We set out points for solar farms and building plots, and we build our own field equipment. Walking a pole to every point takes a crew all day. We need a layout marking robot: a battery-powered outdoor wheeled rover that drives to surveyed points and paints a dot on each.

The ground is graded but loose, with stones and banks, and the rover must turn between rows of stakes. Some points get a nail instead of paint, so it must also show the spot. People work close by: it must warn them aloud, and one press must stop wheels and paint. It must then hold on a slope unpowered, yet still be rolled by hand when needed. Crews repair it with hand tools.

| Need | Target or limit |
|---|---|
| Volume | 60 a year |
| Output | 3,000 points and 17 km in 8 h |
| Mean power | 120 W |
| Marking error | 30 mm |
| Slope, climbed and held | 20° |
| Stones passed under the body | 80 mm high |
| Turning circle | 1.4 m |
| Length × width × height | 1,050 × 900 × 900 mm, for our vans |
| Mass | 55 kg, a two-person lift |
| Weather | air to 40 °C; drives and control electronics IP65; the rest stands rain |
| Cost | €9,000 for parts and work, without antennas and receiver; €3,000 in all for tooling |

It must take what we already stock:

- **Paint:** inverted aerosol can, 65 mm across with a 66.5 mm rim, 0.7 kg full. It sprays when its nozzle is tilted with up to 15 N.
- **Power:** 22.2 V, 25 Ah packs, 91 × 206 × 66 mm, 2.75 kg each.
- **Position:** two survey antennas, 150 mm across, 5/8-11 thread, TNC socket, at least 500 mm apart with open sky.

The designer's answer:

## Loads from loose ground

**1. Design mass.** My estimate by group is frame and panels 18 kg, wheels and axles 16.4, fixed drive parts 12.8, packs 5.5, electrics 7, masts and marker 2.4: 62 kg, above the limit. A good 7 kg must come out before release, first from frame, panels, hubs and wheels; how thin each can be has to be worked out against the loads below. Until then three people lift it. I size everything for 63 kg with a full can, or 618 N.

**2. Load cases.**
- **Climb:** 20° with rolling resistance 0.1 needs 618 × (0.342 + 0.094) × 0.175 m = 47 N m at the wheels. With three quarters of the weight on the rear pair, each rear wheel needs 17.7 N m.
- **Shock:** a rigid rover can stand on two wheels. Half the weight times three is 930 N on one wheel, with 650 N sideways at 0.7 grip.

## Turning between stakes

**3. Four driven wheels, steered by skidding.** Steered front wheels need linkages and a wide arc. Two driven wheels with castors turn well, but castors dig into loose soil. Skidding costs energy and scrubs the tyres. A wheelbase of 510 mm, shorter than the 710 mm track, keeps the effort down: 0.7 × 155 N × 0.175 m × 510/874 = 11 N m a wheel.

**4. No suspension.** The 350 mm pneumatic tyres are the only springs. This saves mass and joints, but a wheel may lift on rough ground.

## Four identical drives

**5. Motor and gearing.** A 24 V, 220 W motor gives 0.64 N m at 3,300 rpm. Through 40:1 at 80% efficiency that is 20 N m, and 1.5 m/s on level ground. A 25:1 gearbox would give only 12.8 N m, too little for the climb. Driving 17 km takes 3.1 h, which leaves 5.8 s a point for stopping and spraying.

**6. Holding.** A spring-applied 1 N m brake on each motor gives 40 N m at the wheel; the whole rover needs 37 N m on 20°. An isolator position powers only the brakes, so that it rolls by hand. With that alone it could run away on a slope, so the feed also passes through a spring-return grip switch on a lead, which comes with the rover. Letting go sets all four brakes: 160 N m against those 37.

**7. Bearings separate from the gearbox.** Two 6004 bearings stand 50 mm apart, the outer one 5 mm from the wheel's middle. It sees (930 × 55 + 650 × 175)/50 = 3.3 kN, against a static rating near 5 kN. An Oldham coupling rated at 40 N m passes torque and keeps wheel loads off the gearbox.

**8. Structure.** A 12 mm plate joins each drive to a corner post and a short leg. The post runs on to the top rail, so wheel loads pull on rail screws at two heights. Alone, it sees 930 × 0.09 + 650 × 0.23 = 233 N m, or about 120 MPa at a section modulus of 1.9 cm³; 6063-T6 yields near 170 MPa.

## A body without tooling

**9. Slotted frame and flat sheets.** A welded tub would be lighter, but it needs folding, a welding fixture and repair by a welder. The tooling limit decides for sawn 30 × 30 profile with 2 mm 5052 panels. Crews can replace any bar or panel.

**10. Two packs.** 120 W × 8 h = 960 Wh; one pack holds 555 Wh, two hold 1,110. They lie side by side behind a 330 × 150 mm rear opening, each under one strap.

**11. Plastic box for control.** A bought polycarbonate enclosure lets its radios work inside it. It sheds about 18 W; over 0.32 m² at 5.6 W/m²K that is a 10 K rise before sun. The hotter motor drivers sit on the bare aluminium floor. The box bolts reach through the deck into two rails.

## Putting paint on the point

**12. Antennas on two masts.** Standing both on the control box would save the masts, but its lid, about 390 × 290 mm, is too small to set them 500 mm apart. A front and a rear mast give 650 mm. The front antenna's rim is 764 mm up, so a 5° lean moves it 67 mm; an inertial unit on the mast corrects this. A laser in the mast's foot shows nail points.

**13. Fixed can.** A cross slide could correct the last centimetres, but adds two driven axes in paint and dust. The nozzle stands 56 mm ahead of the front antenna, so 1° of heading error costs 1 mm. The rover itself must stop accurately.

**14. Trigger.** A 25 N solenoid with 5 mm stroke tilts the nozzle. Its return spring takes 2 to 5.3 N, leaving at least 19.7 N before friction. Loss of power stops the paint.

## Power, stop and cables

**15. Stop.** Either of two contacts in the button drops the contactor, disables the drivers, sets the brakes and stops the paint. Rolling by hand feeds the brakes past both, so a third contact cuts that feed. A chopper takes braking energy. A bought loudspeaker gives warnings.

**16. Leads.** The leads of motors, antennas, inertial unit, solenoid and laser plug into bulkhead sockets in floor and deck. The grip switch plugs in under the isolator, where a cap closes the socket at other times. None crosses a turning wheel. The harness enters the box through a split grommet.

## Making

- **Frame, front mast:** sawn 6063 profile, jig-drilled; ends tapped M8 in the 6.8 mm core where needed.
- **Panels, deck, floor, hatch, plates:** laser-cut 5052, flat; only the battery trays are folded.
- **Drive plates:** milled 6061, so that the bore locates the drive.
- **Housings, adapters, covers, caps:** turned 6061; both bearing seats are cut in one chucking.
- **Axles, hubs:** turned C45 with keyways; axles ground.
- **Bearing spacers:** turned mild steel.
- **Antenna stems:** turned stainless steel.
- **Trigger tip, return spring:** turned acetal; coiled stainless wire.
- **Rear mast:** square tube welded to an 8 mm foot.
- **Sleeve, arm, clip, cup, nose, hood:** PA12 printed from powder, which suits 60 complex pieces a year.
- **Gaskets, battery pads:** cut foam.
- **Controller board:** etched FR4.
- **Bought:** gearmotors, couplings, bearings, wheels, enclosure, electrics and fasteners.

## Assembly and service

1. Join lower rails, legs and posts; fit the loaded floor, then the upper rails.
2. Tighten the frame, then slide in the post nuts that cover its key holes.
3. Bolt on the four drives.
4. Fit front panel, packs and rear panel.
5. Fit deck and box; plug the harness through the open sides, then close them.
6. Add masts, marker and wheels.
7. Test the stop circuit, also with the isolator at push and the grip switch squeezed; calibrate heading and nozzle offset.

Packs come out through the hatch. A drive comes off as a unit after its wheel, four plate bolts and one plug. Two screws of each side panel lie behind the tyres, so the wheels come off before the panel. Hexagon keys and spanners do all this; new bearings, pressed on the axle, also need circlip pliers and a press, so crews swap the whole drive and a workshop renews them.

## Check

| Target | Verdict |
|---|---|
| Output | To be tested; 5.8 s a point |
| Mean power, 8 h | To be tested; 960 of 1,110 Wh |
| Error 30 mm | To be tested |
| 20° slope | Torque met by calculation: 17.7 of 20 N m, brakes 40 N m each; a turn or a lifted wheel there needs part of the 35 N m peak, and how long the sealed motors bear that at 40 °C must be worked out; grip on loose soil to be tested |
| Stop, warning, nail spot | To be tested, the stop also while the rover is rolled by hand: brakes 4 × 40 = 160 N m against 37 on 20° |
| Stones 80 mm | Met on firm ground: 95 mm under posts and plates; less where the tyres sink, and missed beyond 15 mm: sinkage to be measured, and posts, legs and plates raised if need be |
| Turning circle | 1.17 m about its middle; to be tested on soil |
| Size | Met: 911 × 814 × 795 mm of 1,050 × 900 × 900 |
| Mass 55 kg | Missed: about 62 kg |
| IP65, rain, 40 °C | Drives and control box to be tested, in sun, and the body in rain; missed for the motor drivers, which lie in the body; before release they must be bought in IP65 cases with sealed sockets, size, mass, cooling and price to be checked; inertial unit, brake chopper and pack combiner have no IP rating and must be bought sealed too |
| Can, 15 N | Force not shown: 19.7 N before friction and coil heat; the rest at 40 °C must be worked out, and a stronger solenoid chosen if it is under 15 N; spraying to be tested |
| Packs | Met: two, each with 2.5 mm of play all round in its tray |
| Antennas | Met: 650 mm apart of at least 500, with nothing but the antennas themselves above their rims |
| Cost, tooling | Not costed; to be priced against €9,000 and €3,000 before release; served by sawn profile, flat sheets, one drive design and a bought box |

The weak spots are the mass, the lack of suspension, and a body that is meant to shed rain but isn't dust-tight. Rolling by hand also needs some charge left to lift the brakes; with dead packs it stays open until the brakes get a hand release or the buyer agrees to carry a spare pack. It needs the grip switch too, which is loose and can be left behind, so the rover must get a holder for it. The model has none of the changes due before release: it still shows the rover at about 62 kg, the motor drivers without IP65 cases and sealed sockets, the inertial unit, brake chopper and pack combiner unsealed, and no holder for the grip switch.

design.py (build123d, millimetres) builds the pieces and their assembly, and ends with product, the parts list, where each made piece names the folder of its shop programs. Its other words: bodies: what moves as one, the first standing still; joins: how the copies of a body hold; joints: a tree, each at 0 in the pose drawn; holds_by: the pair that keeps a setting, or hand, or load; stops: copies that meet at the end of a range; couples: gears, screws, belts and cables; rolls: how it runs on the floor; springs: their two ends; cables: drawn only; order: each copy with the way it comes from, and how far; show: about six seconds of the product at work; along: threaded on before the wire is fixed; bends: pressed aside as the other moves; carries: the load of its use; yearly: how many are made in a year; spec: the ratings, loads, sizes and flows of such a product; drives: what moves each axis; tools: tool points with their payload; unit: two parts of one bought reducer or screw; tolerances: datums, sizes and fits that matter, by piece. Part 1 of 4:

FILE: design.py
"""Four-wheel skid-steer rover that paints survey points on the ground. The marker end, the front, faces -y."""

import math

from build123d import *


SIDES = (-1, 1)
CORNERS = [(-1, -1), (1, -1), (-1, 1), (1, 1)]
UP, DOWN, LEFT, RIGHT, FRONT, REAR = (0, 0, 1), (0, 0, -1), (-1, 0, 0), (1, 0, 0), (0, -1, 0), (0, 1, 0)
CLEAR = {3: 3.4, 4: 4.5, 5: 5.5, 6: 6.6, 8: 9}  # ISO 273 medium
PITCH = {3: 0.5, 4: 0.7, 5: 0.8, 6: 1, 8: 1.25}
LEAD_IN = 0.5

# Frame of 30 x 30 profile, slot 8
BAR, BAR_R, CORE_D = 30, 2, 6.8
SLOT_W, SLOT_LIP, SLOT_ROOM, SLOT_KNEE, SLOT_DEPTH = 8.2, 2.2, 16.5, 5.3, 9
VOID_D, VOID_AT = 4.2, 11.6  # corner voids
END_TAP, KEY_HOLE = 22, CLEAR[6]  # M8 in the core; the hexagon key, passed through its jig-drilled hole, sets the place of each joint
LOCK_PLATE, LOCK_TAB = (29, 15.6, 1.5), (7.8, 3)  # under each end screw; its tabs enter both bars' slots and stop the twist
POST_X, POST_Y, LEG_Y, BEARER_Y = 265, 310, 200, 225
FOOT_Z, LOW_Z, TOP_Z = 95, 230, 485
FRAME_X, FRAME_Y, FRAME_TOP, BELLY_Z = POST_X + BAR / 2, POST_Y + BAR / 2, TOP_Z + BAR / 2, LOW_Z - BAR / 2
POST_L, LEG_L, SIDE_L, CROSS_L = FRAME_TOP - FOOT_Z, BELLY_Z - FOOT_Z, 2 * POST_Y - BAR, 2 * POST_X - BAR

# Panels
SHEET, SHEET_R, SEAM = 2, 2, 0.5
PANEL_Z = 220
PANEL_H = FRAME_TOP - PANEL_Z
END_SCREW_X = 110
SIDE_SCREWS = [(s * y, z) for s in SIDES for y, z in ((280, TOP_Z), (140, TOP_Z), (50, LOW_Z), (POST_Y, 280))]
END_SCREWS = [(s * x, z) for z in (LOW_Z, TOP_Z) for x in (END_SCREW_X, POST_X) for s in SIDES]
DECK_SCREWS = [(sx * POST_X, sy * 220) for sx, sy in CORNERS]
FLOOR_SCREWS = [(sx * x, sy * y) for x, y in ((POST_X, 120), (160, POST_Y)) for sx, sy in CORNERS]
FLOOR_DRAINS, FLOOR_DRAIN_D = [(sx * 240, sy * 285) for sx, sy in CORNERS], 5
FOAM, FOAM_GAP, BAND, LIMITER_D = 3, 2, 8, 18  # narrow bands of soft foam, 5 kPa when squeezed by a third
FLOOR_Z = LOW_Z + BAR / 2
FLOOR_TOP, DECK_Z = FLOOR_Z + SHEET, FRAME_TOP + FOAM_GAP
DECK_TOP = DECK_Z + SHEET

# Wheels: 4.00-6 chevron tyre on a 6 inch rim
TYRE_R, TYRE_W, TYRE_WALL, LUGS, LUG_H, LUG_W, LUG_SWEEP = 175, 104, 5, 13, 14, 12, 56
WHEEL_X, AXLE_Y, AXLE_Z = 355, 255, TYRE_R
RIM_R, RIM_W, RIM_HORN, RIM_SHEET, DISC_T = 76, 76, 88, 1.5, 4
WHEEL_PCD = 80

# Drive; each _X is a distance from the middle plane
PLATE_W, PLATE_T, PLATE_TOP, PLATE_R = 140, 12, 238, 6
PLATE_BOLT_Z, PLATE_WASHER = (115, 185), (6.6, 22, 2)  # the washer bridges the slot
PLATE_WINDOW, PLATE_WINDOW_AT = (76, 20, 9), (0, -58)
PLATE_BOLTS = [(s * (POST_Y - AXLE_Y), z - AXLE_Z) for s in SIDES for z in PLATE_BOLT_Z]
PLATE_X = FRAME_X + PLATE_T
BEARING_BORE, BEARING_D, BEARING_W, BEARING_X = 20, 42, 12, (294, 344)  # 6004-2RS C3
HOUSING_D, HOUSING_SPIGOT, HOUSING_END_X, SHOULDER_D = 52, 11, 366, 36
FLANGE_D, FLANGE_T, FLANGE_PCD = 76, 8, 64
SEAL_D, SEAL_W, JOURNAL_D, SPACER_D = 40, 7, 25, 25  # shaft seal 25 x 40 x 7
SHAFT_D, STUB_X, STUB_L, AXLE_END_X, AXLE_TAP = 14, 267, 22, 395, 22
CLIP_GROOVE_D, CLIP_GROOVE_W, CLIP_T = 19, 1.3, 1.2  # DIN 471 for a 20 mm shaft
BORE_GROOVE_D, BORE_GROOVE_W, BORE_CLIP_T, END_PLAY = 44.5, 1.85, 1.75, 0.15  # DIN 472 for a 42 mm bore
BORE_CLIP_X = BEARING_X[0] - END_PLAY - BORE_CLIP_T
RELIEF_D, RELIEF_LAND = 19.8, 2  # the axle between its two bearing seats
SHAFT_KEY, HUB_KEY = (5, 20, 3), (6, 20, 3.5)  # DIN 6885: width, length, depth in the shaft
SHAFT_KEY_X, HUB_KEY_X = (255, 278), 381.5
HUB_X, HUB_L, HUB_D, HUB_T, HUB_BOSS, HUB_NOSE, HUB_NOSE_L = 368, 28, 98, 8, 40, 32, 2
DISC_X = HUB_X + HUB_NOSE_L + HUB_T
COUPLING_D, COUPLING_L, COUPLING_X, COUPLING_GAP, TENON = 32, 20, (244, STUB_X + STUB_L), 0.5, (8, 4)  # Oldham coupling with two clamp hubs
PINCH_AT = (-11.5, 3.5, 12)  # where the head of a hub's screw bears
GEARBOX_X, GEARBOX_D, GEARBOX_L, PILOT_D, PILOT_L, GEARBOX_PCD, SHAFT_L = 238, 60, 58, 40, 3, 52, 28  # 60 mm planetary flange
MOTOR_D, MOTOR_L, ROTOR_D, BRAKE_D, BRAKE_L, ENCODER_D, ENCODER_L, RATIO = 57, 72, 30, 52, 22, 40, 14, 40
MOTOR_X = GEARBOX_X - GEARBOX_L
ADAPTER_L, ADAPTER_BORE, NOSE_L, COUNTERBORE, ADAPTER_TAP = FRAME_X - GEARBOX_X, 35, 10.5, (9.5, 21), 19
SEALING_WASHER = (5.2, 9, 1)  # under each gearbox screw
COVER_WALL, COVER_L, COVER_LAP, COVER_SCREW_AT, COVER_TAP = 2.5, 196, 20, 15, 8
COVER_SEAT, COVER_MOUTH, COVER_STEP = 72, 73.6, 10.5  # the mouth, which has the screw holes, passes clear over the O-ring
ORING_CORD, ORING_GROOVE, ORING_RAMP = 2, 2.8, (0.8, 3)  # squeezed by a quarter, led in at 15 degrees
ORINGS = {"Cover O-ring": (69, 4), "Nose O-ring": (39, ADAPTER_L + 6.5)}  # bore, and place along the adapter
CAP_T, CAP_SPIGOT, VENT_AT = 4, 4, (0, 22)
COVER_X = GEARBOX_X + COVER_LAP - COVER_L
RUN_FIT, SEAT_FIT, PRESS_FIT = 0.06, 0.02, 0.01  # the first two come off the shaft, the last goes on it

# Enclosure, 390 x 290 x 160
BOX_Y, BOX_Z = -10, DECK_TOP + FOAM_GAP
BOX_W, BOX_L, BOX_H, BOX_R, BOX_WALL, LID_H = 388, 284, 133, 6, 3, 25
RIM_OUT, RIM_T = 11, 5
HINGE_X, HINGE_W, HINGE_CHEEK, CHEEK_SLOT, HINGE_Y, KNUCKLE_R, PIN_D, OPENING = 150, 56, 12, 4, -BOX_L / 2 - 20, 5, 3, 100
LATCH_X, LATCH_W, LATCH_Y, LATCH_DROP, LATCH_T = 110, 32, BOX_L / 2 + RIM_OUT - 1, 16, 0.8
LATCH_BOW, LATCH_TAB, LATCH_GRIP, BEAD_H = 12, 12, 0.2, 0.8
BOX_BOLT_X, BOX_BOLT_Y = 140, 100
BOX_BOLTS = [(sx * BOX_BOLT_X, sy * BOX_BOLT_Y) for sx, sy in CORNERS]
BOX_WASHER = (6.7, 19, 3)  # seals each box bolt, which is tightened to 2.5 N m, and spreads its load on the polycarbonate
BEARERS = (BOX_Y - BOX_BOLT_Y, BOX_Y + BOX_BOLT_Y, BEARER_Y)  # a rail under each pair of box bolts, and one under the rear mast
BOSSES, BOSS_H = [(sx * 168, sy * 116) for sx, sy in CORNERS], 8
SHELF_W, SHELF_L, SHELF_Z = 356, 250, BOX_Z + BOX_WALL + BOSS_H
WAY_AT, WAY_D, WAY_PCD, WAY_CABLES = (5, 15), 62, 38, (6, 5, 4, 5, 5, 4, 5, 4, 4, 4)  # the harness's way from body to box
FAN_X, FAN_Z, FAN, FAN_T, FAN_PITCH, FILTER, FILTER_T = 122, 38, 40, 10, 32, 50, 6
FAN_GAP, MEMBRANE = 12, 0.5  # the fan stirs the air of the closed box; its vents only breathe
HOLDER_X, HOLDER_Y, HOLDER_Z, HOLDER_LIFT, LOOP_X = 50, -112, 94, 4.5, -45  # the stop leads' holders on lid and wall, and the loop between them
HOOD_AT, HOOD_L, HOOD_W, HOOD_HIGH, HOOD_LOW, HOOD_WALL = (-135, 92), 98, 92, 29, 11, 2
HOOD_SCREWS = [(0, s * 39) for s in SIDES]
OUTLET_AT = (HOOD_AT[0] + 10, HOOD_AT[1])
STOP_AT, STOP_HOLE, STOP_HEAD, STOP_COLLAR, STOP_H, STOP_TRAVEL = (135, -72), 22.3, 40, 60, 32, 4  # IEC 60947-5-1 panel hole
SPEAKER_AT, SPEAKER_W, SPEAKER_L, SPEAKER_H, SPEAKER_R = (-63, -196), 204, 68, 69, 20
SPEAKER_SCREWS = [(s * 60, 0) for s in SIDES]
SPEAKER_LEAD = (0, 14)

# Bought electrics: size, middle, fixing holes, and the sockets on top
SOCKET_SIZE, SOCKET_H = 11, 6
UNITS = {
    "Computer": ((110, 90, 40), (-112, 58), [(sx * 45, sy * 35) for sx, sy in CORNERS], {"supply": (46, 33), "speaker": (46, 11), "board": (46, -11), "receiver": (46, -33)}),
    "Receiver": ((110, 80, 32), (-112, -62), [(sx * 45, sy * 30) for sx, sy in CORNERS], {"computer": (46, 28), "rear": (20, 20), "front": (20, -5), "radio": (46, -28), "supply": (-20, 28)}),
    "Radio": ((45, 60, 18), (5, -90), [(0, s * 20) for s in SIDES], {"receiver": (0, 0)}),
    "Converter": ((75, 50, 26), (115, 88), [(s * 28, 0) for s in SIDES], {"in": (0, -10), "computer": (-26, 3), "receiver": (-26, 17)}),
    "Motor driver": ((100, 130, 28), (185, 0), [(sx * 40, sy * 55) for sx, sy in CORNERS], {"motor a": (-35, -55), "motor b": (-35, 55), "plus": (-40, -20), "minus": (-40, 0), "bus": (-40, 20), "brakes": (-40, 37)}),
    "Pack combiner": ((100, 36, 20), (0, 46), [(s * 40, 0) for s in SIDES], {"left plus": (-42, 8), "left minus": (-29, 8), "right plus": (29, 8), "right minus": (42, 8), "plus": (-8, -8), "minus": (8, -8)}),
    "Fuse block": ((140, 60, 22), (0, -10), [(s * 50, 0) for s in SIDES], {"plus": (-62, 18), "minus": (62, 18), "to isolator": (-58, -18), "run": (-40, -18), "push": (-42, 18), "left brakes": (-8, 18), "right brakes": (8, 18), "contactor": (-11, -18), "chopper": (25, -18), "left driver": (-25, 0), "right driver": (25, 0), "logic": (45, -18), "grip": (-25, 20)}),
    "Brake chopper": ((150, 56, 30), (0, -255), [(s * 65, 0) for s in SIDES], {"plus": (48, 14), "minus": (64, 14)}),
}
BOX_UNITS, FLOOR_UNITS = ("Computer", "Receiver", "Radio", "Converter"), ("Pack combiner", "Fuse block", "Brake chopper")
WHIPS = {"Radio": ((-12, 18), 90), "Computer": ((35, 0), 85)}  # place and length of the antennas that stand inside the plastic box
SMA_D, SMA_PITCH, SMA_L = 6.35, 25.4 / 36, 7  # 1/4-36 UNS
# Keyed bulkhead connectors: panel thread, flats, coupling thread and its pitch, the plug's diameter and reach
CONNECTORS = {"Motor": (20, 24, 17, 1, 22, 48), "Signal": (12, 15, 12, 1, 15, 34), "Coax": (12, 15, 11.1, 25.4 / 28, 15, 26)}  # M17, M12 and TNC
SOCKET_FLANGE, SOCKET_REACH, SOCKET_TAIL = 3, 13, 10
CONTACTOR_AT, CONTACTOR_HOLES, CONTACTOR_H, CONTACTOR_STUD = (0, -100), [(s * 24, 0) for s in SIDES], 60, 11
BOARD_AT, BOARD_W, BOARD_L, BOARD_R, BOARD_T, BOARD_LIFT = (112, -20), 110, 90, 3, 1.6, 6
BOARD_HOLES = [(k * (BOARD_W / 2 - 5), s * (BOARD_L / 2 - 5)) for k in (-1, 0, 1) for s in SIDES]
BOARD_PLUGS = {"supply": (-36, 37), "converter": (-18, 37), "stop": (14, 37), "solenoid": (34, 37), "contactor": (47, 8), "fan": (47, -16), "left driver": (-48, 10), "right driver": (-48, -14), "inertial unit": (-12, -38), "computer": (-32, -38), "laser": (25, -29)}
PACK, TRAY_AT, TRAY_PLAY, TRAY_SIDE, TRAY_END, BEND_R = (91, 206, 66), (72, 180), 2.5, 36, 15, 2  # 6S 25 Ah pack
PACK_HANDLE, PACK_HANDLE_Z = (72, 24, 8), 26
PACK_SOCKET_Y, PACK_SOCKET_H = 85, 8  # just behind the hatch
PAD_Y, PAD_L, PAD_T, TRAY_HOLE_X = 65, 70, 6, 30  # two pads a tray, with the strap between them
TRAY_HOLES = [(sx * TRAY_HOLE_X, sy * PAD_Y) for sx, sy in CORNERS]
STRAP_W, STRAP_T = 50, 1.2
MOTOR_SOCKETS, MARKER_SOCKETS = [(sx * 150, sy * 135) for sx, sy in CORNERS], [(s * 40, -140) for s in SIDES]  # the last two for solenoid and laser
LEAD_CLIP_R, LEAD_CLIP_TAB = 3, 10  # P-clips for the marker's leads
COAX_SOCKETS, SENSOR_SOCKET = [(14, -268), (10, 268)], (40, -268)  # in the deck

# Battery hatch and isolator, in the rear panel's own x and y
HATCH_AT, HATCH_W, HATCH_H, HATCH_T, HATCH_LAP = (0, 108), 360, 180, 3, 15
HATCH_AXIS_X, HATCH_HINGE_Y, HATCH_HINGE_W, HATCH_HINGE_HOLE = -HATCH_W / 2 - 8, 50, 48, (13, 30)
LOCK_AT, LOCK_HOLE, LOCK_L, CAM_L = (HATCH_W / 2 - 39, 0), 22.5, 18, 36
ISOLATOR_AT, ISOLATOR_HOLE, ISOLATOR_PITCH = (216, 180), 48, 50
GRIP_AT = (201, 130)  # socket for the grip switch that lifts the brakes while the rover is rolled by hand
ISOLATOR_STUDS = {"to isolator": (0, -13), "run": (0, 13), "push": (-15, 0)}

# Masts and antennas
MAST_STAND_OFF, MAST_FOOT, MAST_TOP = 8, 212, 711
MAST_Y = -FRAME_Y - SHEET - MAST_STAND_OFF - BAR / 2
SLEEVE_W, SLEEVE_Z, SLEEVE_TOP, SLEEVE_SCREW_Z, PRINT_FIT = 41, 552, 724, 580, 0.4
IMU, IMU_Z, IMU_PITCH = (24, 56, 12), 660, 46
REAR_POST_WALL, REAR_POST_TOP, FOOT_PLATE, FOOT_SCREW_X = 2, 688, (100, 40, 8), 38
DRAIN_D, DRAIN_Z = 4, 10  # vents the weld and drains the tube
ARM_L, ARM_CAP, ARM_PLUG, ARM_SCREW_DROP, ARM_FLOOR, REAR_ANTENNA_Y = 112, 9, 36, 20, 9, 300
ANTENNA_D, ANTENNA_RIM_Z, ANTENNA_BAND, ANTENNA_DOME, ANTENNA_HUB, TNC_AT = 150, 31, 11, 20, 38, 34
STUD_D, STUD_PITCH, STUD_L = 15.875, 25.4 / 11, 20  # 5/8-11 UNC survey thread
STEM_D, STEM_L, STEM_FLATS, STEM_FLAT_L, STEM_SCREW = 24, 8, 21, 6, 20
ANTENNA_LIFT, JAM_NUT, TNC_Z = 22, (23.8, 8), 2  # a jam nut locks the antenna with its socket turned to the cable
STEM_TOP = ANTENNA_LIFT + STUD_L
LASER_D, LASER_L, LASER_STUD, LASER_TAP = 14, 32, 9, 11  # in the foot of the front mast, plumb under the antenna

# Marker, for an inverted 65 mm aerosol can
CAN_D, CAN_Y, CUP_BORE = 65, -406, 67
CUP_W, CUP_Z, CUP_H, CUP_R, CUP_LEDGE, CHEEK_W, CHEEK_H = 76, 213, 75, 8, 54, 72, 56
CUP_SCREW_Z, CLAMP_GRIP, COLLAR_D, COLLAR_FLANGE, COLLAR_T = (32, 60), 4, 13, 15, 1  # steel collars bridge the slot and keep the screws off the plastic
CATCH_BORE, CATCH_Z, CATCH_H, CATCH_T, CATCH_GAP = 64.6, 5, 9, 1.6, 1.5  # four fingers snap over the can's 66.5 mm rim with 6 N each: 14 N in, 40 N out
CATCH_ROOT, CATCH_ARC, BARB_ARC = 22, 27, 8  # degrees round the bore
NOZZLE_Z, NOZZLE_ROOM, STROKE = 20, 36, 5
NOSE_H, NOSE_BEVEL, NOSE_WALL, NOSE_SCREWS = 64, 9, 2.5, [(s * 29, -23) for s in SIDES]
HOOK_X, HOOK_W, HOOK_T, HOOK_LIP, HOOK_RISE = 19, 8, 3, 2.5, 3.5  # the nose hooks into the cup
SOLENOID_Y, SOLENOID_D, SOLENOID_L, SOLENOID_PITCH, ROD_D = -28, 38, 30, 46, 4
ARMATURE_D, ARMATURE_GAP, POLE_Z, POLE_ANGLE = 18, 0.2, 3, 30  # the conical pole pulls from the start of the stroke
TAIL_WALL, TAIL_WELL = 1, 8.6  # a non-magnetic cap over the armature's tail, dished for the spring
TIP_D, TIP_L, TIP_Y, TIP_TAP, TIP_ENGAGED, TIP_NUT = 9, 13, -7.5, 10.5, 8, 2  # the tip stands 1 mm from a 13 mm nozzle
SPRING = (6, 0.5, 10)  # outside, wire, fitted length
CLIP_Z, CLIP_H, CLIP_WALL, CLIP_MOUTH, CLIP_TIP, CLIP_CHEEK_W = 420, 20, 4, 57, (36, -37), 54
CLIP_ROOT = 24  # ahead of this the arms spring freely
MAST_BACK = MAST_Y - CAN_Y  # from the can's axis to the mast's
INSERT = {3: 4, 4: 6}  # lengths of the heat-set inserts


def facing(point, normal, along=None):
    """A place whose z points along normal; its y is upright where it can be."""
    across = Vector(UP).cross(Vector(normal))
    return Plane(point, x_dir=along or (across if across.length else RIGHT), z_dir=normal).location


def ring_of(pcd, start=45):
    """Four points on a pitch circle."""
    return [(pcd / 2 * math.cos(math.radians(a)), pcd / 2 * math.sin(math.radians(a))) for a in range(start, start + 360, 90)]


def square_of(pitch, at=(0, 0)):
    return [(at[0] + sx * pitch / 2, at[1] + sy * pitch / 2) for sx, sy in CORNERS]


def shifted(points, by):
    return [(x + by[0], y + by[1]) for x, y in points]


def outline(points, plane=Plane.XZ):
    """A closed polygon; on the default plane, the half section (radius, z) of a round piece."""
    with BuildSketch(plane) as sketch:
        Polygon(*points, align=None)
    return sketch.sketch


def holes(points, d, plane=Plane.XY):
    with BuildSketch(plane) as sketch:
        with Locations(*points):
            Circle(d / 2)
    return sketch.sketch


def pad(w, h, r=0, at=(0, 0), plane=Plane.XY):
    with BuildSketch(plane) as sketch:
        with Locations(at):
            RectangleRounded(w, h, r) if r else Rectangle(w, h)
    return sketch.sketch


def hexagon(flats, plane=Plane.XY):
    with BuildSketch(plane) as sketch:
        RegularPolygon(flats / 2, 6, major_radius=False)
    return sketch.sketch


def level(z):
    return Plane.XY.offset(z)


# ---------------------------------------------------------------- frame


def slot_corners(face):
    """A slot that opens toward +x in the face at that x."""
    flank = [(face, SLOT_W / 2), (face - SLOT_LIP, SLOT_W / 2), (face - SLOT_LIP, SLOT_ROOM / 2), (face - SLOT_KNEE, SLOT_ROOM / 2), (face - SLOT_DEPTH, SLOT_ROOM / 2 - SLOT_DEPTH + SLOT_KNEE)]
    return flank + [(x, -y) for x, y in reversed(flank)]


def bar_section():
    with BuildSketch() as section:
        RectangleRounded(BAR, BAR, BAR_R)
        with PolarLocations(0, 4):
            Polygon(*slot_corners(BAR / 2), align=None, mode=Mode.SUBTRACT)
        Circle(CORE_D / 2, mode=Mode.SUBTRACT)
        with Locations(*square_of(2 * VOID_AT)):
            Circle(VOID_D / 2, mode=Mode.SUBTRACT)
    return section.sketch


# Length, depth of the thread at each tapped end, and cross holes along the bar's own x and y
BOTH_ENDS = {0: END_TAP, 1: END_TAP}
BARS = {
    "Corner post": (POST_L, {}, [z - FOOT_Z for z in (*PLATE_BOLT_Z, LOW_Z, TOP_Z)], [z - FOOT_Z for z in (LOW_Z, TOP_Z)]),
    "Leg": (LEG_L, {1: END_TAP}, [z - FOOT_Z for z in PLATE_BOLT_Z], []),
    "Lower side rail": (SIDE_L, BOTH_ENDS, [SIDE_L / 2 + s * LEG_Y for s in SIDES], [SIDE_L / 2 + s * LEG_Y for s in SIDES]),
    "Upper side rail": (SIDE_L, BOTH_ENDS, [SIDE_L / 2 + y for y in BEARERS], []),
    "Cross rail": (CROSS_L, BOTH_ENDS, [], []),
    "Front mast": (MAST_TOP - MAST_FOOT, {0: LASER_TAP, 1: END_TAP}, [], [z - MAST_FOOT for z in (LOW_Z, TOP_Z)]),
}


def cut_bar(length, tapped, along_x, along_y):
    with BuildPart() as bar:
        extrude(bar_section(), length)
        for end, depth in tapped.items():
            extrude(holes([(0, 0)], 8, level(end * (length - depth))), depth, mode=Mode.SUBTRACT)
        for plane, heights in ((Plane.YZ, along_x), (Plane.XZ, along_y)):
            if heights:
                extrude(holes([(0, z) for z in heights], KEY_HOLE, plane), BAR, both=True, mode=Mode.SUBTRACT)
    return bar.part


def make_corner_post():
    return cut_bar(*BARS["Corner post"])


def make_leg():
    return cut_bar(*BARS["Leg"])


def make_lower_side_rail():
    return cut_bar(*BARS["Lower side rail"])


def make_upper_side_rail():
    return cut_bar(*BARS["Upper side rail"])


def make_cross_rail():
    return cut_bar(*BARS["Cross rail"])


def make_front_mast():
    return cut_bar(*BARS["Front mast"])


# ---------------------------------------------------------------- panels


def end_blank():
    with BuildSketch() as blank:
        with Locations((0, PANEL_H / 2)):
            RectangleRounded(2 * (FRAME_X - SEAM), PANEL_H, SHEET_R)
        with Locations(*shifted(END_SCREWS, (0, -PANEL_Z))):
            Circle(CLEAR[6] / 2, mode=Mode.SUBTRACT)
    return blank.sketch


def make_front_panel():
    with BuildPart() as panel:
        extrude(end_blank(), SHEET)
        extrude(holes([(0, z - PANEL_Z) for z in (LOW_Z, TOP_Z)], CLEAR[8]), SHEET, mode=Mode.SUBTRACT)
    return panel.part


def hinge_holes(side):
    """Screws of the hatch's hinges, from the hatch's middle: side 1 in the hatch, -1 in the panel."""
    pitch, reach = HATCH_HINGE_HOLE
    return [(HATCH_AXIS_X + side * reach, s * HATCH_HINGE_Y + t * pitch) for s in SIDES for t in SIDES]


def make_rear_panel():
    with BuildPart() as panel:
        extrude(end_blank(), SHEET)
        extrude(pad(HATCH_W - 2 * HATCH_LAP, HATCH_H - 2 * HATCH_LAP, 6, HATCH_AT), SHEET, mode=Mode.SUBTRACT)
        extrude(holes([ISOLATOR_AT], ISOLATOR_HOLE), SHEET, mode=Mode.SUBTRACT)
        extrude(holes([GRIP_AT], 12.2), SHEET, mode=Mode.SUBTRACT)
        extrude(holes(shifted(hinge_holes(-1), HATCH_AT) + square_of(ISOLATOR_PITCH, ISOLATOR_AT), CLEAR[4]), SHEET, mode=Mode.SUBTRACT)
    return panel.part


def make_side_panel():
    with BuildPart() as panel:
        with BuildSketch() as blank:
            with Locations((0, PANEL_H / 2)):
                Rectangle(2 * (FRAME_Y + SHEET), PANEL_H)
            with Locations(*[(s * (AXLE_Y + 1), 0) for s in SIDES]):
                Rectangle(PLATE_W + 4, 2 * (PLATE_TOP + 1 - PANEL_Z), mode=Mode.SUBTRACT)
            fillet(blank.vertices(), SHEET_R)
            with Locations(*shifted(SIDE_SCREWS, (0, -PANEL_Z))):
                Circle(CLEAR[6] / 2, mode=Mode.SUBTRACT)
        extrude(amount=SHEET)
    return panel.part


FOOT_SCREWS = [(s * FOOT_SCREW_X, BEARER_Y) for s in SIDES]


def make_deck():
    with BuildPart() as deck:
        with BuildSketch():
            RectangleRounded(2 * (FRAME_X + SHEET), 2 * (FRAME_Y + SHEET), SHEET_R)
            with Locations(*DECK_SCREWS, *FOOT_SCREWS, *shifted(BOX_BOLTS, (0, BOX_Y))):
                Circle(CLEAR[6] / 2, mode=Mode.SUBTRACT)
            with Locations(*shifted(SPEAKER_SCREWS, SPEAKER_AT)):
                Circle(CLEAR[4] / 2, mode=Mode.SUBTRACT)
            with Locations(*COAX_SOCKETS, SENSOR_SOCKET, *shifted([SPEAKER_LEAD], SPEAKER_AT)):
                Circle(12.2 / 2, mode=Mode.SUBTRACT)
            with Locations(*shifted([WAY_AT], (0, BOX_Y))):
                Circle(WAY_D / 2, mode=Mode.SUBTRACT)
        extrude(amount=SHEET)
    return deck.part


def make_deck_gasket():
    """Lies outside the rails' slots, and covers the posts' open ends and the seams between rails and panels."""
    with BuildPart() as gasket:
        with BuildSketch():
            RectangleRounded(2 * (FRAME_X + SHEET), 2 * (FRAME_Y + SHEET), SHEET_R)
            Rectangle(2 * (FRAME_X - BAND - BAR_R), SIDE_L, mode=Mode.SUBTRACT)
            Rectangle(CROSS_L, 2 * (FRAME_Y - BAND - BAR_R), mode=Mode.SUBTRACT)
            with Locations(*DECK_SCREWS):
                Circle(LIMITER_D / 2 + 0.5, mode=Mode.SUBTRACT)
        extrude(amount=FOAM)
    return gasket.part


TRAY_SCREWS = [p for s in SIDES for p in shifted(TRAY_HOLES, (s * TRAY_AT[0], TRAY_AT[1]))]
DRIVER_AT = UNITS["Motor driver"][1]
FLOOR_UNIT_SCREWS = [*[p for s in SIDES for p in shifted(UNITS["Motor driver"][2], (s * DRIVER_AT[0], DRIVER_AT[1]))], *[p for name in FLOOR_UNITS for p in shifted(UNITS[name][2], UNITS[name][1])], *shifted(CONTACTOR_HOLES, CONTACTOR_AT)]
LEG_KEY_HOLES = [(sx * POST_X, sy * LEG_Y) for sx, sy in CORNERS]


def make_floor():
    with BuildPart() as floor:
        with BuildSketch() as blank:
            Rectangle(2 * (FRAME_X - SEAM), 2 * (FRAME_Y - SEAM))
            with Locations(*[(sx * POST_X, sy * POST_Y) for sx, sy in CORNERS]):
                Rectangle(BAR + 2, BAR + 2, mode=Mode.SUBTRACT)
            fillet(blank.vertices(), SHEET_R)
            for points, d in ((FLOOR_SCREWS, CLEAR[6]), (LEG_KEY_HOLES, KEY_HOLE), (FLOOR_UNIT_SCREWS, CLEAR[4]), (TRAY_SCREWS, 5.4), (MOTOR_SOCKETS, 20.2), (MARKER_SOCKETS, 12.2), (FLOOR_DRAINS, FLOOR_DRAIN_D)):
                with Locations(*points):
                    Circle(d / 2, mode=Mode.SUBTRACT)
        extrude(amount=SHEET)
    return floor.part


def make_hatch():
    with BuildPart() as hatch:
        extrude(pad(HATCH_W, HATCH_H, 8), HATCH_T)
        extrude(holes([LOCK_AT], LOCK_HOLE), HATCH_T, mode=Mode.SUBTRACT)
        extrude(holes(hinge_holes(1), CLEAR[4]), HATCH_T, mode=Mode.SUBTRACT)
    return hatch.part


def make_hatch_gasket():
    with BuildPart() as gasket:
        with BuildSketch():
            RectangleRounded(HATCH_W - 2, HATCH_H - 2, 7)
            RectangleRounded(HATCH_W - 2 - 2 * BAND, HATCH_H - 2 - 2 * BAND, 3, mode=Mode.SUBTRACT)
        extrude(amount=FOAM)
    return gasket.part


TRAY_W, TRAY_L = (size + 2 * (TRAY_PLAY + SHEET) for size in PACK[:2])
TRAY_RELIEF, STRAP_SLOT = BEND_R + SHEET + 2, STRAP_W + 2


def channel(width, height, plane):
    """The section of a sheet with both edges folded up."""
    with BuildSketch(plane) as section:
        with Locations((0, height)):
            RectangleRounded(width, 2 * height, BEND_R + SHEET)
            RectangleRounded(width - 2 * SHEET, 2 * (height - SHEET), BEND_R, mode=Mode.SUBTRACT)
        with Locations((0, 2 * height)):
            Rectangle(width, 2 * height, mode=Mode.SUBTRACT)
    return section.sketch


def make_battery_tray():
    with BuildPart() as tray:
        extrude(channel(TRAY_W, TRAY_SIDE, Plane.XZ), TRAY_L / 2 - TRAY_RELIEF, both=True)
        extrude(channel(TRAY_L, TRAY_END, Plane.YZ), TRAY_W / 2 - TRAY_RELIEF, both=True)
        for s in SIDES:  # the strap's slots run right through the bends
            extrude(pad(2 * TRAY_RELIEF, STRAP_SLOT, 0, (s * TRAY_W / 2, 0)), SHEET + PAD_T, mode=Mode.SUBTRACT)
        extrude(holes(TRAY_HOLES, CLEAR[4]), SHEET, mode=Mode.SUBTRACT)
    return tray.part


def make_battery_pad():
    with BuildPart() as cushion:
        extrude(pad(PACK[0] - 6, PAD_L, 3), PAD_T)
        extrude(holes([(s * TRAY_HOLE_X, 0) for s in SIDES], 10), PAD_T, mode=Mode.SUBTRACT)
    return cushion.part


def make_box_gasket():
    with BuildPart() as gasket:
        with BuildSketch():
            RectangleRounded(BOX_W - 40, BOX_L - 40, 10)
            RectangleRounded(BOX_W - 40 - 2 * BAND, BOX_L - 40 - 2 * BAND, 5, mode=Mode.SUBTRACT)
        extrude(amount=FOAM)
    return gasket.part


SHELF_UNIT_SCREWS = [p for name in BOX_UNITS for p in shifted(UNITS[name][2], UNITS[name][1])]


def make_electronics_plate():
    with BuildPart() as plate:
        with BuildSketch():
            RectangleRounded(SHELF_W, SHELF_L, 6)
            with Locations((FAN_X, -BOX_L / 2)):
                RectangleRounded(FAN + 10, 2 * (BOX_WALL + FAN_GAP + FAN_T + 5), 3, mode=Mode.SUBTRACT)
            for points, d in ((BOSSES + SHELF_UNIT_SCREWS, CLEAR[4]), (shifted(BOARD_HOLES, BOARD_AT), 4.2), ([WAY_AT], WAY_D)):
                with Locations(*points):
                    Circle(d / 2, mode=Mode.SUBTRACT)
        extrude(amount=SHEET)
    return plate.part


def make_controller_board():
    with BuildPart() as board:
        extrude(pad(BOARD_W, BOARD_L, BOARD_R), BOARD_T)
        extrude(holes(BOARD_HOLES, 3.2), BOARD_T, mode=Mode.SUBTRACT)
    return board.part


# ---------------------------------------------------------------- drive


def make_drive_plate():
    with BuildPart() as plate:
        extrude(pad(PLATE_W, PLATE_TOP - FOOT_Z, PLATE_R, (0, (PLATE_TOP + FOOT_Z) / 2 - AXLE_Z)), PLATE_T)
        extrude(holes([(0, 0)], HOUSING_D), PLATE_T, mode=Mode.SUBTRACT)
        extrude(pad(*PLATE_WINDOW, PLATE_WINDOW_AT), PLATE_T, mode=Mode.SUBTRACT)
        chamfer(plate.faces().sort_by(Axis.Z)[-1].edges(), LEAD_IN)
        extrude(holes(PLATE_BOLTS + ring_of(FLANGE_PCD), CLEAR[6]), PLATE_T, mode=Mode.SUBTRACT)
    return plate.part


def stepped(steps, z0, ends=(LEAD_IN, LEAD_IN), inside=False):
    """The (radius, z) line of a turned face from (diameter, end z) steps. Each free corner has a lead-in."""
    way, line = (1 if inside else -1), []
    for k, (d, z1) in enumerate(steps):
        first = ends[0] if k == 0 else LEAD_IN * (way * (steps[k - 1][0] - d) > 4 * LEAD_IN)
        last = ends[1] if k == len(steps) - 1 else LEAD_IN * (way * (steps[k + 1][0] - d) > 4 * LEAD_IN)
        line += [(d / 2 + way * first, z0), (d / 2, z0 + first)] if first else [(d / 2, z0)]
        line += [(d / 2, z1 - last), (d / 2 + way * last, z1)] if last else [(d / 2, z1)]
        z0 = z1
    return line


def sleeve_section(outside, inside):
    return outline(outside + inside[::-1])


HOUSING_L = HOUSING_END_X - PLATE_X
HOUSING_OUT = stepped([(HOUSING_D - RUN_FIT, 0), (FLANGE_D, FLANGE_T), (HOUSING_D, HOUSING_L)], -HOUSING_SPIGOT)
HOUSING_MOUTH = [(BEARING_D / 2 + ORING_RAMP[0], -HOUSING_SPIGOT), (BEARING_D / 2, ORING_RAMP[1] - HOUSING_SPIGOT)]
HOUSING_SHOULDER_Z, HOUSING_GROOVE_Z = BEARING_X[1] + BEARING_W - PLATE_X, BORE_CLIP_X - PLATE_X
HOUSING_IN = HOUSING_MOUTH + stepped([(BEARING_D, HOUSING_SHOULDER_Z), (SHOULDER_D, HOUSING_L - SEAL_W), (SEAL_D, HOUSING_L)], 0, ends=(0, LEAD_IN), inside=True)[1:]


def groove(d0, d1, z, width):
    """The half section of a groove between two diameters, from z on."""
    return pad((d1 - d0) / 2, width, 0, ((d0 + d1) / 4, z + width / 2), Plane.XZ)


def make_bearing_housing():
    """The outer rings slide in its H7 bore, between the shoulder and a circlip."""
    with BuildPart() as housing:
        revolve(sleeve_section(HOUSING_OUT, HOUSING_IN), Axis.Z)
        revolve(groove(SEAL_D, BORE_GROOVE_D, HOUSING_GROOVE_Z, BORE_GROOVE_W), Axis.Z, mode=Mode.SUBTRACT)
        extrude(holes(ring_of(FLANGE_PCD), CLEAR[6]), FLANGE_T, mode=Mode.SUBTRACT)
    return housing.part


ADAPTER_OUT = stepped([(COVER_SEAT - 0.1, COVER_STEP), (COVER_MOUTH - 0.1, COVER_LAP), (FLANGE_D, ADAPTER_L), (BEARING_D - RUN_FIT, ADAPTER_L + NOSE_L)], 0)
ADAPTER_IN = stepped([(PILOT_D, PILOT_L + 1), (ADAPTER_BORE, ADAPTER_L + NOSE_L)], 0, inside=True)


def radial_places(radius, z):
    return [facing((x, y, z), (x, y, 0)) for x, y in ring_of(2 * radius)]


def make_motor_adapter():
    with BuildPart() as adapter:
        revolve(sleeve_section(ADAPTER_OUT, ADAPTER_IN), Axis.Z)
        for bore, z in ORINGS.values():
            revolve(groove(bore, bore + 2 * ORING_CORD, z - ORING_GROOVE / 2, ORING_GROOVE), Axis.Z, mode=Mode.SUBTRACT)
        extrude(holes(ring_of(GEARBOX_PCD, 0), CLEAR[5]), ADAPTER_L, mode=Mode.SUBTRACT)
        extrude(holes(ring_of(GEARBOX_PCD, 0), COUNTERBORE[0], level(ADAPTER_L)), -COUNTERBORE[1], mode=Mode.SUBTRACT)
        extrude(holes(ring_of(FLANGE_PCD), 6, level(ADAPTER_L)), -ADAPTER_TAP, mode=Mode.SUBTRACT)
        for place in radial_places(COVER_MOUTH / 2, COVER_SCREW_AT):
            extrude(holes([(0, 0)], 4, Plane(place)), -COVER_TAP - 1, mode=Mode.SUBTRACT)
    return adapter.part


COVER_OUT = stepped([(FLANGE_D, COVER_L)], 0, ends=(0, 0))
COVER_RAMP_Z = COVER_L - COVER_LAP + COVER_STEP - LEAD_IN
COVER_IN = [
    *stepped([(FLANGE_D - 2 * COVER_WALL, COVER_L - COVER_LAP - 2), (COVER_SEAT, COVER_RAMP_Z - ORING_RAMP[1])], 0, ends=(0, 0), inside=True),
    *stepped([(COVER_MOUTH, COVER_L)], COVER_RAMP_Z, ends=(0, 0.3), inside=True),
]
COVER_HOLE_Z = COVER_L - COVER_LAP + COVER_SCREW_AT


def make_motor_cover():
    with BuildPart() as cover:
        revolve(sleeve_section(COVER_OUT, COVER_IN), Axis.Z)
        for place in radial_places(FLANGE_D / 2, COVER_HOLE_Z):
            extrude(holes([(0, 0)], CLEAR[4], Plane(place)), -2 * COVER_WALL, mode=Mode.SUBTRACT)
    return cover.part


CAP_OUT = stepped([(FLANGE_D, 0), (FLANGE_D - 2 * COVER_WALL - 0.4, CAP_SPIGOT)], -CAP_T)


def make_cover_cap():
    with BuildPart() as cap:
        revolve(sleeve_section(CAP_OUT, [(8, -CAP_T), (8, CAP_SPIGOT)]), Axis.Z)  # M16 x 1.5 for the gland
        extrude(holes([VENT_AT], 6), CAP_T + CAP_SPIGOT, both=True, mode=Mode.SUBTRACT)
    return cap.part


AXLE_L = AXLE_END_X - STUB_X
AXLE_OUT = stepped([(SHAFT_D - SEAT_FIT, STUB_L), (BEARING_BORE + PRESS_FIT, BEARING_X[1] + BEARING_W - STUB_X), (JOURNAL_D, HUB_X - STUB_X), (BEARING_BORE - SEAT_FIT, AXLE_L)], 0)
AXLE_GROOVE_Z = BEARING_X[0] - CLIP_GROOVE_W - STUB_X
AXLE_RELIEF = (BEARING_X[0] + BEARING_W + RELIEF_LAND - STUB_X, BEARING_X[1] - RELIEF_LAND - STUB_X)
AXLE_KEYWAYS = [(SHAFT_KEY, SHAFT_D, SHAFT_KEY_X[1] - STUB_X), (HUB_KEY, BEARING_BORE, HUB_KEY_X - STUB_X)]


def key_seat(key, shaft, z):
    """Where the floor of a keyway lies: on the shaft's +x side, its length along z."""
    return facing((shaft / 2 - key[2], 0, z), RIGHT, UP)


def key_outline(key, place=Location()):
    with BuildSketch(Plane(place)) as sketch:
        SlotOverall(key[1], key[0])
    return sketch.sketch


def make_axle():
    with BuildPart() as axle:
        revolve(sleeve_section(AXLE_OUT, [(0, 0), (0, AXLE_L)]), Axis.Z)
        revolve(groove(CLIP_GROOVE_D, JOURNAL_D, AXLE_GROOVE_Z, CLIP_GROOVE_W), Axis.Z, mode=Mode.SUBTRACT)
        revolve(groove(RELIEF_D, JOURNAL_D, AXLE_RELIEF[0], AXLE_RELIEF[1] - AXLE_RELIEF[0]), Axis.Z, mode=Mode.SUBTRACT)
        for key, shaft, z in AXLE_KEYWAYS:
            extrude(key_outline(key, key_seat(key, shaft, z)), key[0], mode=Mode.SUBTRACT)
        extrude(holes([(0, 0)], 8, level(AXLE_L)), -AXLE_TAP, mode=Mode.SUBTRACT)
    return axle.part


SPACER_L = BEARING_X[1] - BEARING_X[0] - BEARING_W
SPACER_OUT, SPACER_IN = stepped([(SPACER_D, SPACER_L)], 0, ends=(0, 0)), stepped([(BEARING_BORE + 0.2, SPACER_L)], 0, ends=(0, 0), inside=True)


def make_bearing_spacer():
    with BuildPart() as spacer:
        revolve(sleeve_section(SPACER_OUT, SPACER_IN), Axis.Z)
    return spacer.part


def keyway_top(key, bore):
    """From the axis to the roof of a hub's keyway, DIN 6885."""
    return bore / 2 - key[2] + key[0] + 0.3


HUB_OUT = stepped([(HUB_NOSE, HUB_NOSE_L), (HUB_D, HUB_NOSE_L + HUB_T), (HUB_BOSS - 0.1, HUB_L)], 0)
HUB_IN = stepped([(BEARING_BORE, HUB_L)], 0, inside=True)


def make_hub():
    top = keyway_top(HUB_KEY, BEARING_BORE)
    with BuildPart() as hub:
        revolve(sleeve_section(HUB_OUT, HUB_IN), Axis.Z)
        extrude(pad(top, HUB_KEY[0], 0, (top / 2, 0)), HUB_L, mode=Mode.SUBTRACT)
        extrude(holes(ring_of(WHEEL_PCD), 8), HUB_L, mode=Mode.SUBTRACT)
    return hub.part


# ---------------------------------------------------------------- masts


def make_mast_spacer():
    with BuildPart() as spacer:
        extrude(pad(BAR, BAR - 4, 3), MAST_STAND_OFF)
        extrude(holes([(0, 0)], CLEAR[8]), MAST_STAND_OFF, mode=Mode.SUBTRACT)
    return spacer.part


def make_mast_sleeve():
    """Slides down over the mast; its hump shelters the inertial unit."""
    height, hump = SLEEVE_TOP - SLEEVE_Z, IMU_Z - IMU[1] / 2 - 12 - SLEEVE_Z
    with BuildPart() as sleeve:
        extrude(pad(SLEEVE_W, SLEEVE_W, 3), height)
        extrude(pad(IMU[0] + 7, 2 * (IMU[2] + 5), 3, (0, BAR / 2), level(hump)), height - hump)
        chamfer(sleeve.faces().sort_by(Axis.Z)[0].edges(), 1.5)
        extrude(pad(BAR + 2 * PRINT_FIT, BAR + 2 * PRINT_FIT, 1), MAST_TOP - SLEEVE_Z, mode=Mode.SUBTRACT)
        extrude(pad(IMU[0] + 2, 2 * (IMU[2] + 2.5), 1, (0, BAR / 2)), MAST_TOP - SLEEVE_Z, mode=Mode.SUBTRACT)
        extrude(holes([(0, 0)], STEM_D + 1), height, mode=Mode.SUBTRACT)
        with Locations(facing((SLEEVE_W / 2, 0, SLEEVE_SCREW_Z - SLEEVE_Z), RIGHT)):
            CounterBoreHole(COLLAR_D / 2, COLLAR_FLANGE / 2 + 0.5, (SLEEVE_W - BAR) / 2 - CLAMP_GRIP, 8)
    return sleeve.part


STEM_OUT = stepped([(8, 0), (STEM_D, STEM_L), (STUD_D, STEM_TOP)], -STEM_SCREW, ends=(1, 1.5))
STEM_RELIEFS = [(6, -3, 3), (12.8, STEM_L, 4)]  # diameter, from z, width


def make_antenna_stem():
    with BuildPart() as stem:
        revolve(sleeve_section(STEM_OUT, [(0, -STEM_SCREW), (0, STEM_TOP)]), Axis.Z)
        for d, z, width in STEM_RELIEFS:
            revolve(pad(4, width, 0, (d / 2 + 2, z + width / 2), Plane.XZ), Axis.Z, mode=Mode.SUBTRACT)
        for s in SIDES:
            extrude(pad(4, STEM_D, 0, (s * (STEM_FLATS / 2 + 2), 0), level(STEM_L)), -STEM_FLAT_L, mode=Mode.SUBTRACT)
    return stem.part


def foot_plate(length, width, thickness):
    with BuildPart() as plate:
        extrude(pad(length, width, 5), thickness)
        extrude(holes([(s * FOOT_SCREW_X, 0) for s in SIDES], CLEAR[6]), thickness, mode=Mode.SUBTRACT)
    return plate.part


def make_mast_foot():
    return foot_plate(*FOOT_PLATE)


def make_mast_packer():
    """Fills the gap between deck and rail under the whole foot."""
    return foot_plate(FOOT_PLATE[0], BAR, FOAM_GAP)


REAR_POST_Z = DECK_TOP + FOOT_PLATE[2]
REAR_POST_L = REAR_POST_TOP - REAR_POST_Z


def make_rear_mast():
    with BuildPart() as post:
        with BuildSketch():
            Rectangle(BAR, BAR)
            Rectangle(BAR - 2 * REAR_POST_WALL, BAR - 2 * REAR_POST_WALL, mode=Mode.SUBTRACT)
        extrude(amount=REAR_POST_L)
        extrude(holes([(0, REAR_POST_L - ARM_SCREW_DROP)], CLEAR[4], Plane.YZ), BAR, mode=Mode.SUBTRACT)
        extrude(holes([(0, DRAIN_Z)], DRAIN_D, Plane.YZ), BAR, mode=Mode.SUBTRACT)
    return post.part


ARM_PLUG_W = BAR - 2 * REAR_POST_WALL - PRINT_FIT


def make_antenna_arm():
    """Plugs into the rear mast's tube, and carries the antenna behind it."""
    reach, beam = REAR_ANTENNA_Y - BEARER_Y, ARM_L - BAR - PRINT_FIT
    with BuildPart() as arm:
        extrude(pad(BAR, ARM_L, 2, (0, (ARM_L - BAR) / 2)), ARM_CAP)
        extrude(pad(BAR, beam, 2, (0, ARM_L - BAR / 2 - beam / 2)), ARM_CAP - BAR)
        extrude(pad(ARM_PLUG_W, ARM_PLUG_W, 2), -ARM_PLUG)
        chamfer(arm.faces().sort_by(Axis.Z)[0].edges(), 1)
        extrude(pad(BAR - 6, beam - 8, 3, (0, ARM_L - BAR / 2 - beam / 2), level(ARM_CAP - ARM_FLOOR)), -BAR, mode=Mode.SUBTRACT)
        extrude(holes([(0, reach)], CLEAR[8]), ARM_CAP, both=True, mode=Mode.SUBTRACT)
        extrude(holes([(0, -ARM_SCREW_DROP)], 5, Plane.YZ.offset(ARM_PLUG_W / 2)), -INSERT[4] - 3, mode=Mode.SUBTRACT)
    return arm.part


# ---------------------------------------------------------------- marker


def mast_pocket(plane=Plane.XY):
    """The room for the mast between two cheeks, open to the rear."""
    return pad(BAR + 2 * PRINT_FIT, 2 * BAR, 0, (0, MAST_BACK + BAR / 2), plane)


def make_can_clip():
    bore, back = CAN_D / 2 - 0.5, MAST_BACK - BAR / 2
    middle = bore + CLIP_WALL / 2
    waist = (CLIP_MOUTH / 2 + CLIP_WALL / 2, -math.sqrt(middle**2 - (CLIP_MOUTH / 2 + CLIP_WALL / 2) ** 2))
    with BuildPart() as clip:
        with BuildSketch() as section:
            Circle(bore + CLIP_WALL)
            with Locations((0, (back + CLIP_ROOT) / 2)):
                RectangleRounded(2 * (bore + CLIP_WALL), back - CLIP_ROOT, 6)
            fillet(section.vertices().filter_by(lambda v: abs(v.Y - CLIP_ROOT) < 0.01 and abs(Vector(v).length - bore - CLIP_WALL) < 0.01), 1)
            with Locations((0, MAST_BACK - 2)):
                RectangleRounded(CLIP_CHEEK_W, BAR + 4, 3)
            Circle(bore, mode=Mode.SUBTRACT)
            Polygon((0, 0), (-2 * waist[0], 2 * waist[1]), (0, -CAN_D), (2 * waist[0], 2 * waist[1]), align=None, mode=Mode.SUBTRACT)
            for s in SIDES:  # the flared horns lead the can in
                root, tip = Vector(s * waist[0], waist[1]), Vector(s * CLIP_TIP[0], CLIP_TIP[1])
                SlotCenterPoint((root + tip) / 2, tip, CLIP_WALL)
        extrude(amount=CLIP_H)
        extrude(mast_pocket(), CLIP_H, mode=Mode.SUBTRACT)
        with Locations(facing((0, bore - 1, CLIP_H / 2), FRONT)):
            CounterBoreHole(COLLAR_D / 2, COLLAR_FLANGE / 2 + 0.5, back - bore + 1 - CLAMP_GRIP, back - bore + 2)
    return clip.part


def hook_section(plane, play=0, drop=0):
    """A hook behind the nose's roof; with play and drop, the pocket that it enters low and rises in."""
    low, lip, back = NOSE_H - HOOK_T - play - drop, HOOK_LIP + PRINT_FIT - play, HOOK_LIP + HOOK_T + play
    top = NOSE_H + HOOK_RISE + play
    return outline([(-2, low), (back, low), (back, top), (lip, top), (lip, NOSE_H + play), (-2, NOSE_H + play)], plane)

def catch_room():
    """The room round a finger that runs along the cup's bore, and the finger with its barb: 45 degrees to hold, 15 to lead in."""
    r, tip, low = CUP_BORE / 2, CATCH_BORE / 2, CUP_LEDGE + CATCH_Z
    foot, slit = low - (r - tip) - 1, math.degrees(CATCH_GAP / r)
    radial = lambda angle: Plane.XZ.rotated((0, 0, CATCH_ROOT + angle))
    band = lambda r0, r1, z0, z1: outline([(r0, z0), (r1, z0), (r1, z1), (r0, z1)], radial(0))
    with BuildPart() as room:
        revolve(band(r - 1, r + CATCH_T + CATCH_GAP, CUP_LEDGE, foot + CATCH_H + CATCH_GAP), Axis.Z, CATCH_ARC + slit)
    with BuildPart() as finger:
        revolve(band(r, r + CATCH_T, foot, foot + CATCH_H), Axis.Z, CATCH_ARC)
        revolve(outline([(r, foot + 1), (r, low + 4.5), (tip, low)], radial(CATCH_ARC - BARB_ARC)), Axis.Z, BARB_ARC)
    return room.part, finger.part


def quarters(shape):
    """A shape and its mirror images in x and y."""
    pair = [shape, mirror(shape, Plane.YZ)]
    return pair + [mirror(each, Plane.XZ) for each in pair]


def make_can_cup():
    """The can rests by its rim on the ledge; its nozzle hangs in front of the trigger tip."""
    back, solenoid = MAST_BACK - BAR / 2, Plane(facing((0, SOLENOID_Y, NOZZLE_Z), FRONT))
    bore = [(NOZZLE_ROOM / 2, 0), (NOZZLE_ROOM / 2, NOZZLE_Z + 14), (CUP_BORE / 2 - 4, CUP_LEDGE - 8), (CUP_BORE / 2 - 4, CUP_LEDGE), (CUP_BORE / 2, CUP_LEDGE), (CUP_BORE / 2, CUP_H - 1), (CUP_BORE / 2 + 1, CUP_H)]
    rooms, fingers = (quarters(shape) for shape in catch_room())
    with BuildPart() as cup:
        extrude(pad(CUP_W, back + CUP_W / 2, CUP_R, (0, (back - CUP_W / 2) / 2)), CUP_H)
        extrude(pad(CHEEK_W, BAR + 2 * CUP_R, CUP_R, (0, MAST_BACK - CUP_R), level(CUP_H - CHEEK_H)), CHEEK_H - 2)
        revolve(sleeve_section(bore, [(0, 0), (0, CUP_H)]), Axis.Z, mode=Mode.SUBTRACT)
        add(rooms, mode=Mode.SUBTRACT)
        add(fingers)
        extrude(mast_pocket(), CUP_H, mode=Mode.SUBTRACT)
        with BuildSketch():  # cored from below
            with Locations((0, (back - 22) / 2)):
                RectangleRounded(CUP_W - 8, back + 14, CUP_R - 4)
            Circle(NOZZLE_ROOM / 2 + 3, mode=Mode.SUBTRACT)
            Rectangle(3, CUP_W + back, mode=Mode.SUBTRACT)
        extrude(amount=NOZZLE_Z + 12, mode=Mode.SUBTRACT)
        extrude(pad(14, BAR - 6, 4, (-(CHEEK_W + BAR) / 4, MAST_BACK - 1)), CUP_H - 6, mode=Mode.SUBTRACT)
        extrude(pad(SOLENOID_PITCH + 10, SOLENOID_D + 2 + NOZZLE_Z, 3, (0, -NOZZLE_Z / 2), solenoid), CUP_W, mode=Mode.SUBTRACT)  # open below, where the nose's tongue covers it
        extrude(holes([(0, 0)], 12, solenoid), SOLENOID_Y, mode=Mode.SUBTRACT)
        extrude(holes([(s * SOLENOID_PITCH / 2, 0) for s in SIDES], 4, solenoid), -INSERT[3] - 2, mode=Mode.SUBTRACT)
        extrude(holes(NOSE_SCREWS, 4), INSERT[3] + 3, mode=Mode.SUBTRACT)
        for s in SIDES:
            extrude(hook_section(Plane.YZ.offset(s * HOOK_X).shift_origin((s * HOOK_X, -CUP_W / 2, 0)), PRINT_FIT, HOOK_RISE), HOOK_W / 2 + PRINT_FIT, both=True, mode=Mode.SUBTRACT)
        with Locations(*[facing((CHEEK_W / 2, MAST_BACK, z), RIGHT) for z in CUP_SCREW_Z]):
            CounterBoreHole(COLLAR_D / 2, COLLAR_FLANGE / 2 + 0.5, (CHEEK_W - BAR) / 2 - CLAMP_GRIP, CHEEK_W / 2)
    return cup.part


def make_solenoid_nose():
    """Half a drum on the cup's front, hooked in at the top and screwed to it from below by a tongue."""
    r, w, (x, y) = CUP_W / 2 - 1, NOSE_WALL, NOSE_SCREWS[1]
    shell = [(0, -w), (r - NOSE_BEVEL - w, -w), (r, NOSE_BEVEL), (r, NOSE_H - NOSE_BEVEL), (r - NOSE_BEVEL, NOSE_H), (0, NOSE_H), (0, NOSE_H - w), (r - NOSE_BEVEL - 1, NOSE_H - w), (r - w, NOSE_H - NOSE_BEVEL - 1), (r - w, NOSE_BEVEL + 1), (r - w - NOSE_BEVEL - 1, 0), (0, 0)]
    with BuildPart() as nose:
        revolve(outline(shell), Axis((0, 0, 0), DOWN), 180)
        extrude(pad(2 * x + 11, y + CUP_W / 2 + 8, 3, (0, (y + CUP_W / 2 + 2) / 2)), -w)
        for s in SIDES:
            extrude(hook_section(Plane.YZ.offset(s * HOOK_X)), HOOK_W / 2, both=True)
        extrude(holes(shifted(NOSE_SCREWS, (0, CUP_W / 2)), CLEAR[3]), -w, mode=Mode.SUBTRACT)
        extrude(pad(6, 24, 2.5), -w, mode=Mode.SUBTRACT)  # the lead leaves here, and rain drains
    return nose.part


TIP_OUT = stepped([(TIP_D, TIP_L)], 0, ends=(LEAD_IN, 1))


def make_trigger_tip():
    with BuildPart() as tip:
        revolve(sleeve_section(TIP_OUT, [(0, 0), (0, TIP_L)]), Axis.Z)
        extrude(holes([(0, 0)], ROD_D), TIP_TAP, mode=Mode.SUBTRACT)
    return tip.part


def make_return_spring():
    outside, wire, length = SPRING
    with BuildPart() as spring:
        revolve(pad(wire, length, 0, ((outside - wire) / 2, length / 2), Plane.XZ), Axis.Z)
    return spring.part


def make_vent_hood():
    """A wedge over the lid's vent, open at its high end."""
    half, w = HOOD_L / 2, HOOD_WALL
    with BuildPart() as hood:
        extrude(outline([(-half, 0), (half, 0), (half, HOOD_LOW), (-half, HOOD_HIGH)]), HOOD_W / 2, both=True)
        fillet(hood.edges().filter_by(lambda edge: edge.center().Z > 1), 1)
        extrude(outline([(-half, 0), (half - w, 0), (half - w, HOOD_LOW - w), (-half, HOOD_HIGH - w)]), HOOD_W / 2 - w, both=True, mode=Mode.SUBTRACT)
        extrude(holes(HOOD_SCREWS, 11), (HOOD_HIGH + HOOD_LOW) / 2 - w / 2 - 0.3)
        extrude(holes(HOOD_SCREWS, 5), INSERT[4] + 2, mode=Mode.SUBTRACT)
    return hood.part


# ---------------------------------------------------------------- bought: wheel and gearmotor


def carcass(inset):
    """Half section of the tyre without its lugs, inset from the outer skin."""
    crown, half, bead = TYRE_R - LUG_H - inset, TYRE_W / 2 - 3 - inset, RIM_W / 2 - inset
    with BuildSketch(Plane.XZ) as section:
        with BuildLine():
            ThreePointArc((crown - 15, -half + 6), (crown, 0), (crown - 15, half - 6))
            for s in SIDES:
                ThreePointArc((crown - 15, s * (half - 6)), (125, s * half), (RIM_HORN, s * bead))
            Polyline((RIM_HORN, -bead), (RIM_R, -bead), (RIM_R, bead), (RIM_HORN, bead))
        make_face()
    return section.sketch


def tread_lug():
    half, sweep, root = TYRE_W / 2, LUG_SWEEP / 2, TYRE_R - 36
    spine = [(-sweep, -8), (sweep - 8, half - 12), (sweep, half + 6)]
    flanks = [(y + LUG_W * 0.6, z + 5 * (k == 0)) for k, (y, z) in enumerate(spine)] + [(y - LUG_W * 0.6, z) for y, z in reversed(spine)]
    tread = [(TYRE_R, 16), (TYRE_R - 3.5, half - 17), (TYRE_R - 11, half), (root, half - 7)]
    with BuildPart() as lug:
        extrude(outline(flanks, Plane.YZ.offset(root - 10)), 50, dir=RIGHT)
        revolve(outline(tread + [(r, -z) for r, z in reversed(tread)], Plane.YZ), Axis.Z, mode=Mode.INTERSECT)
    return lug.part


def make_tyre():
    lug = tread_lug()
    hands = (lug, mirror(lug, Plane.XY))
    lugs = [mirror(hands[k % 2], Plane.XZ.rotated((0, 0, 90 / LUGS * k))) for k in range(2 * LUGS)]
    with BuildPart() as tyre:
        revolve(carcass(0), Axis.Z)
        add(lugs)
        revolve(carcass(TYRE_WALL), Axis.Z, mode=Mode.SUBTRACT)
    return tyre.part


def make_rim():
    half, t, disc = RIM_W / 2, RIM_SHEET, DISC_X - WHEEL_X
    edge = [(RIM_R - t, half - 2), (RIM_R + 2, half + t), (RIM_HORN, half + t), (RIM_HORN, half), (RIM_R, half)]
    web = [(RIM_R - t, disc - 6), (RIM_R - 10, disc), (HUB_BOSS / 2 + 0.1, disc), (HUB_BOSS / 2 + 0.1, disc + DISC_T), (RIM_R - 10, disc + DISC_T), (RIM_R - t, disc + DISC_T + 6)]
    with BuildPart() as rim:
        revolve(outline([*edge, *[(r, -z) for r, z in reversed(edge)], *web]), Axis.Z)
        extrude(holes(ring_of(WHEEL_PCD), CLEAR[8], level(disc)), DISC_T, mode=Mode.SUBTRACT)
        extrude(holes([(RIM_R - 15, 0)], 8, level(disc + DISC_T)), 20)  # valve
    return rim.part


def make_gearbox_case():
    r = GEARBOX_D / 2
    with BuildPart() as case:
        revolve(outline([(8.55, PILOT_L), (PILOT_D / 2 - 0.01, PILOT_L), (PILOT_D / 2 - 0.01, 0), (r - 1, 0), (r, -1), (r, -GEARBOX_L), (6, -GEARBOX_L), (6, -50), (25, -50), (25, -18), (8.55, -18)]), Axis.Z)
        extrude(holes(ring_of(GEARBOX_PCD, 0), 5), -10, mode=Mode.SUBTRACT)
    return case.part
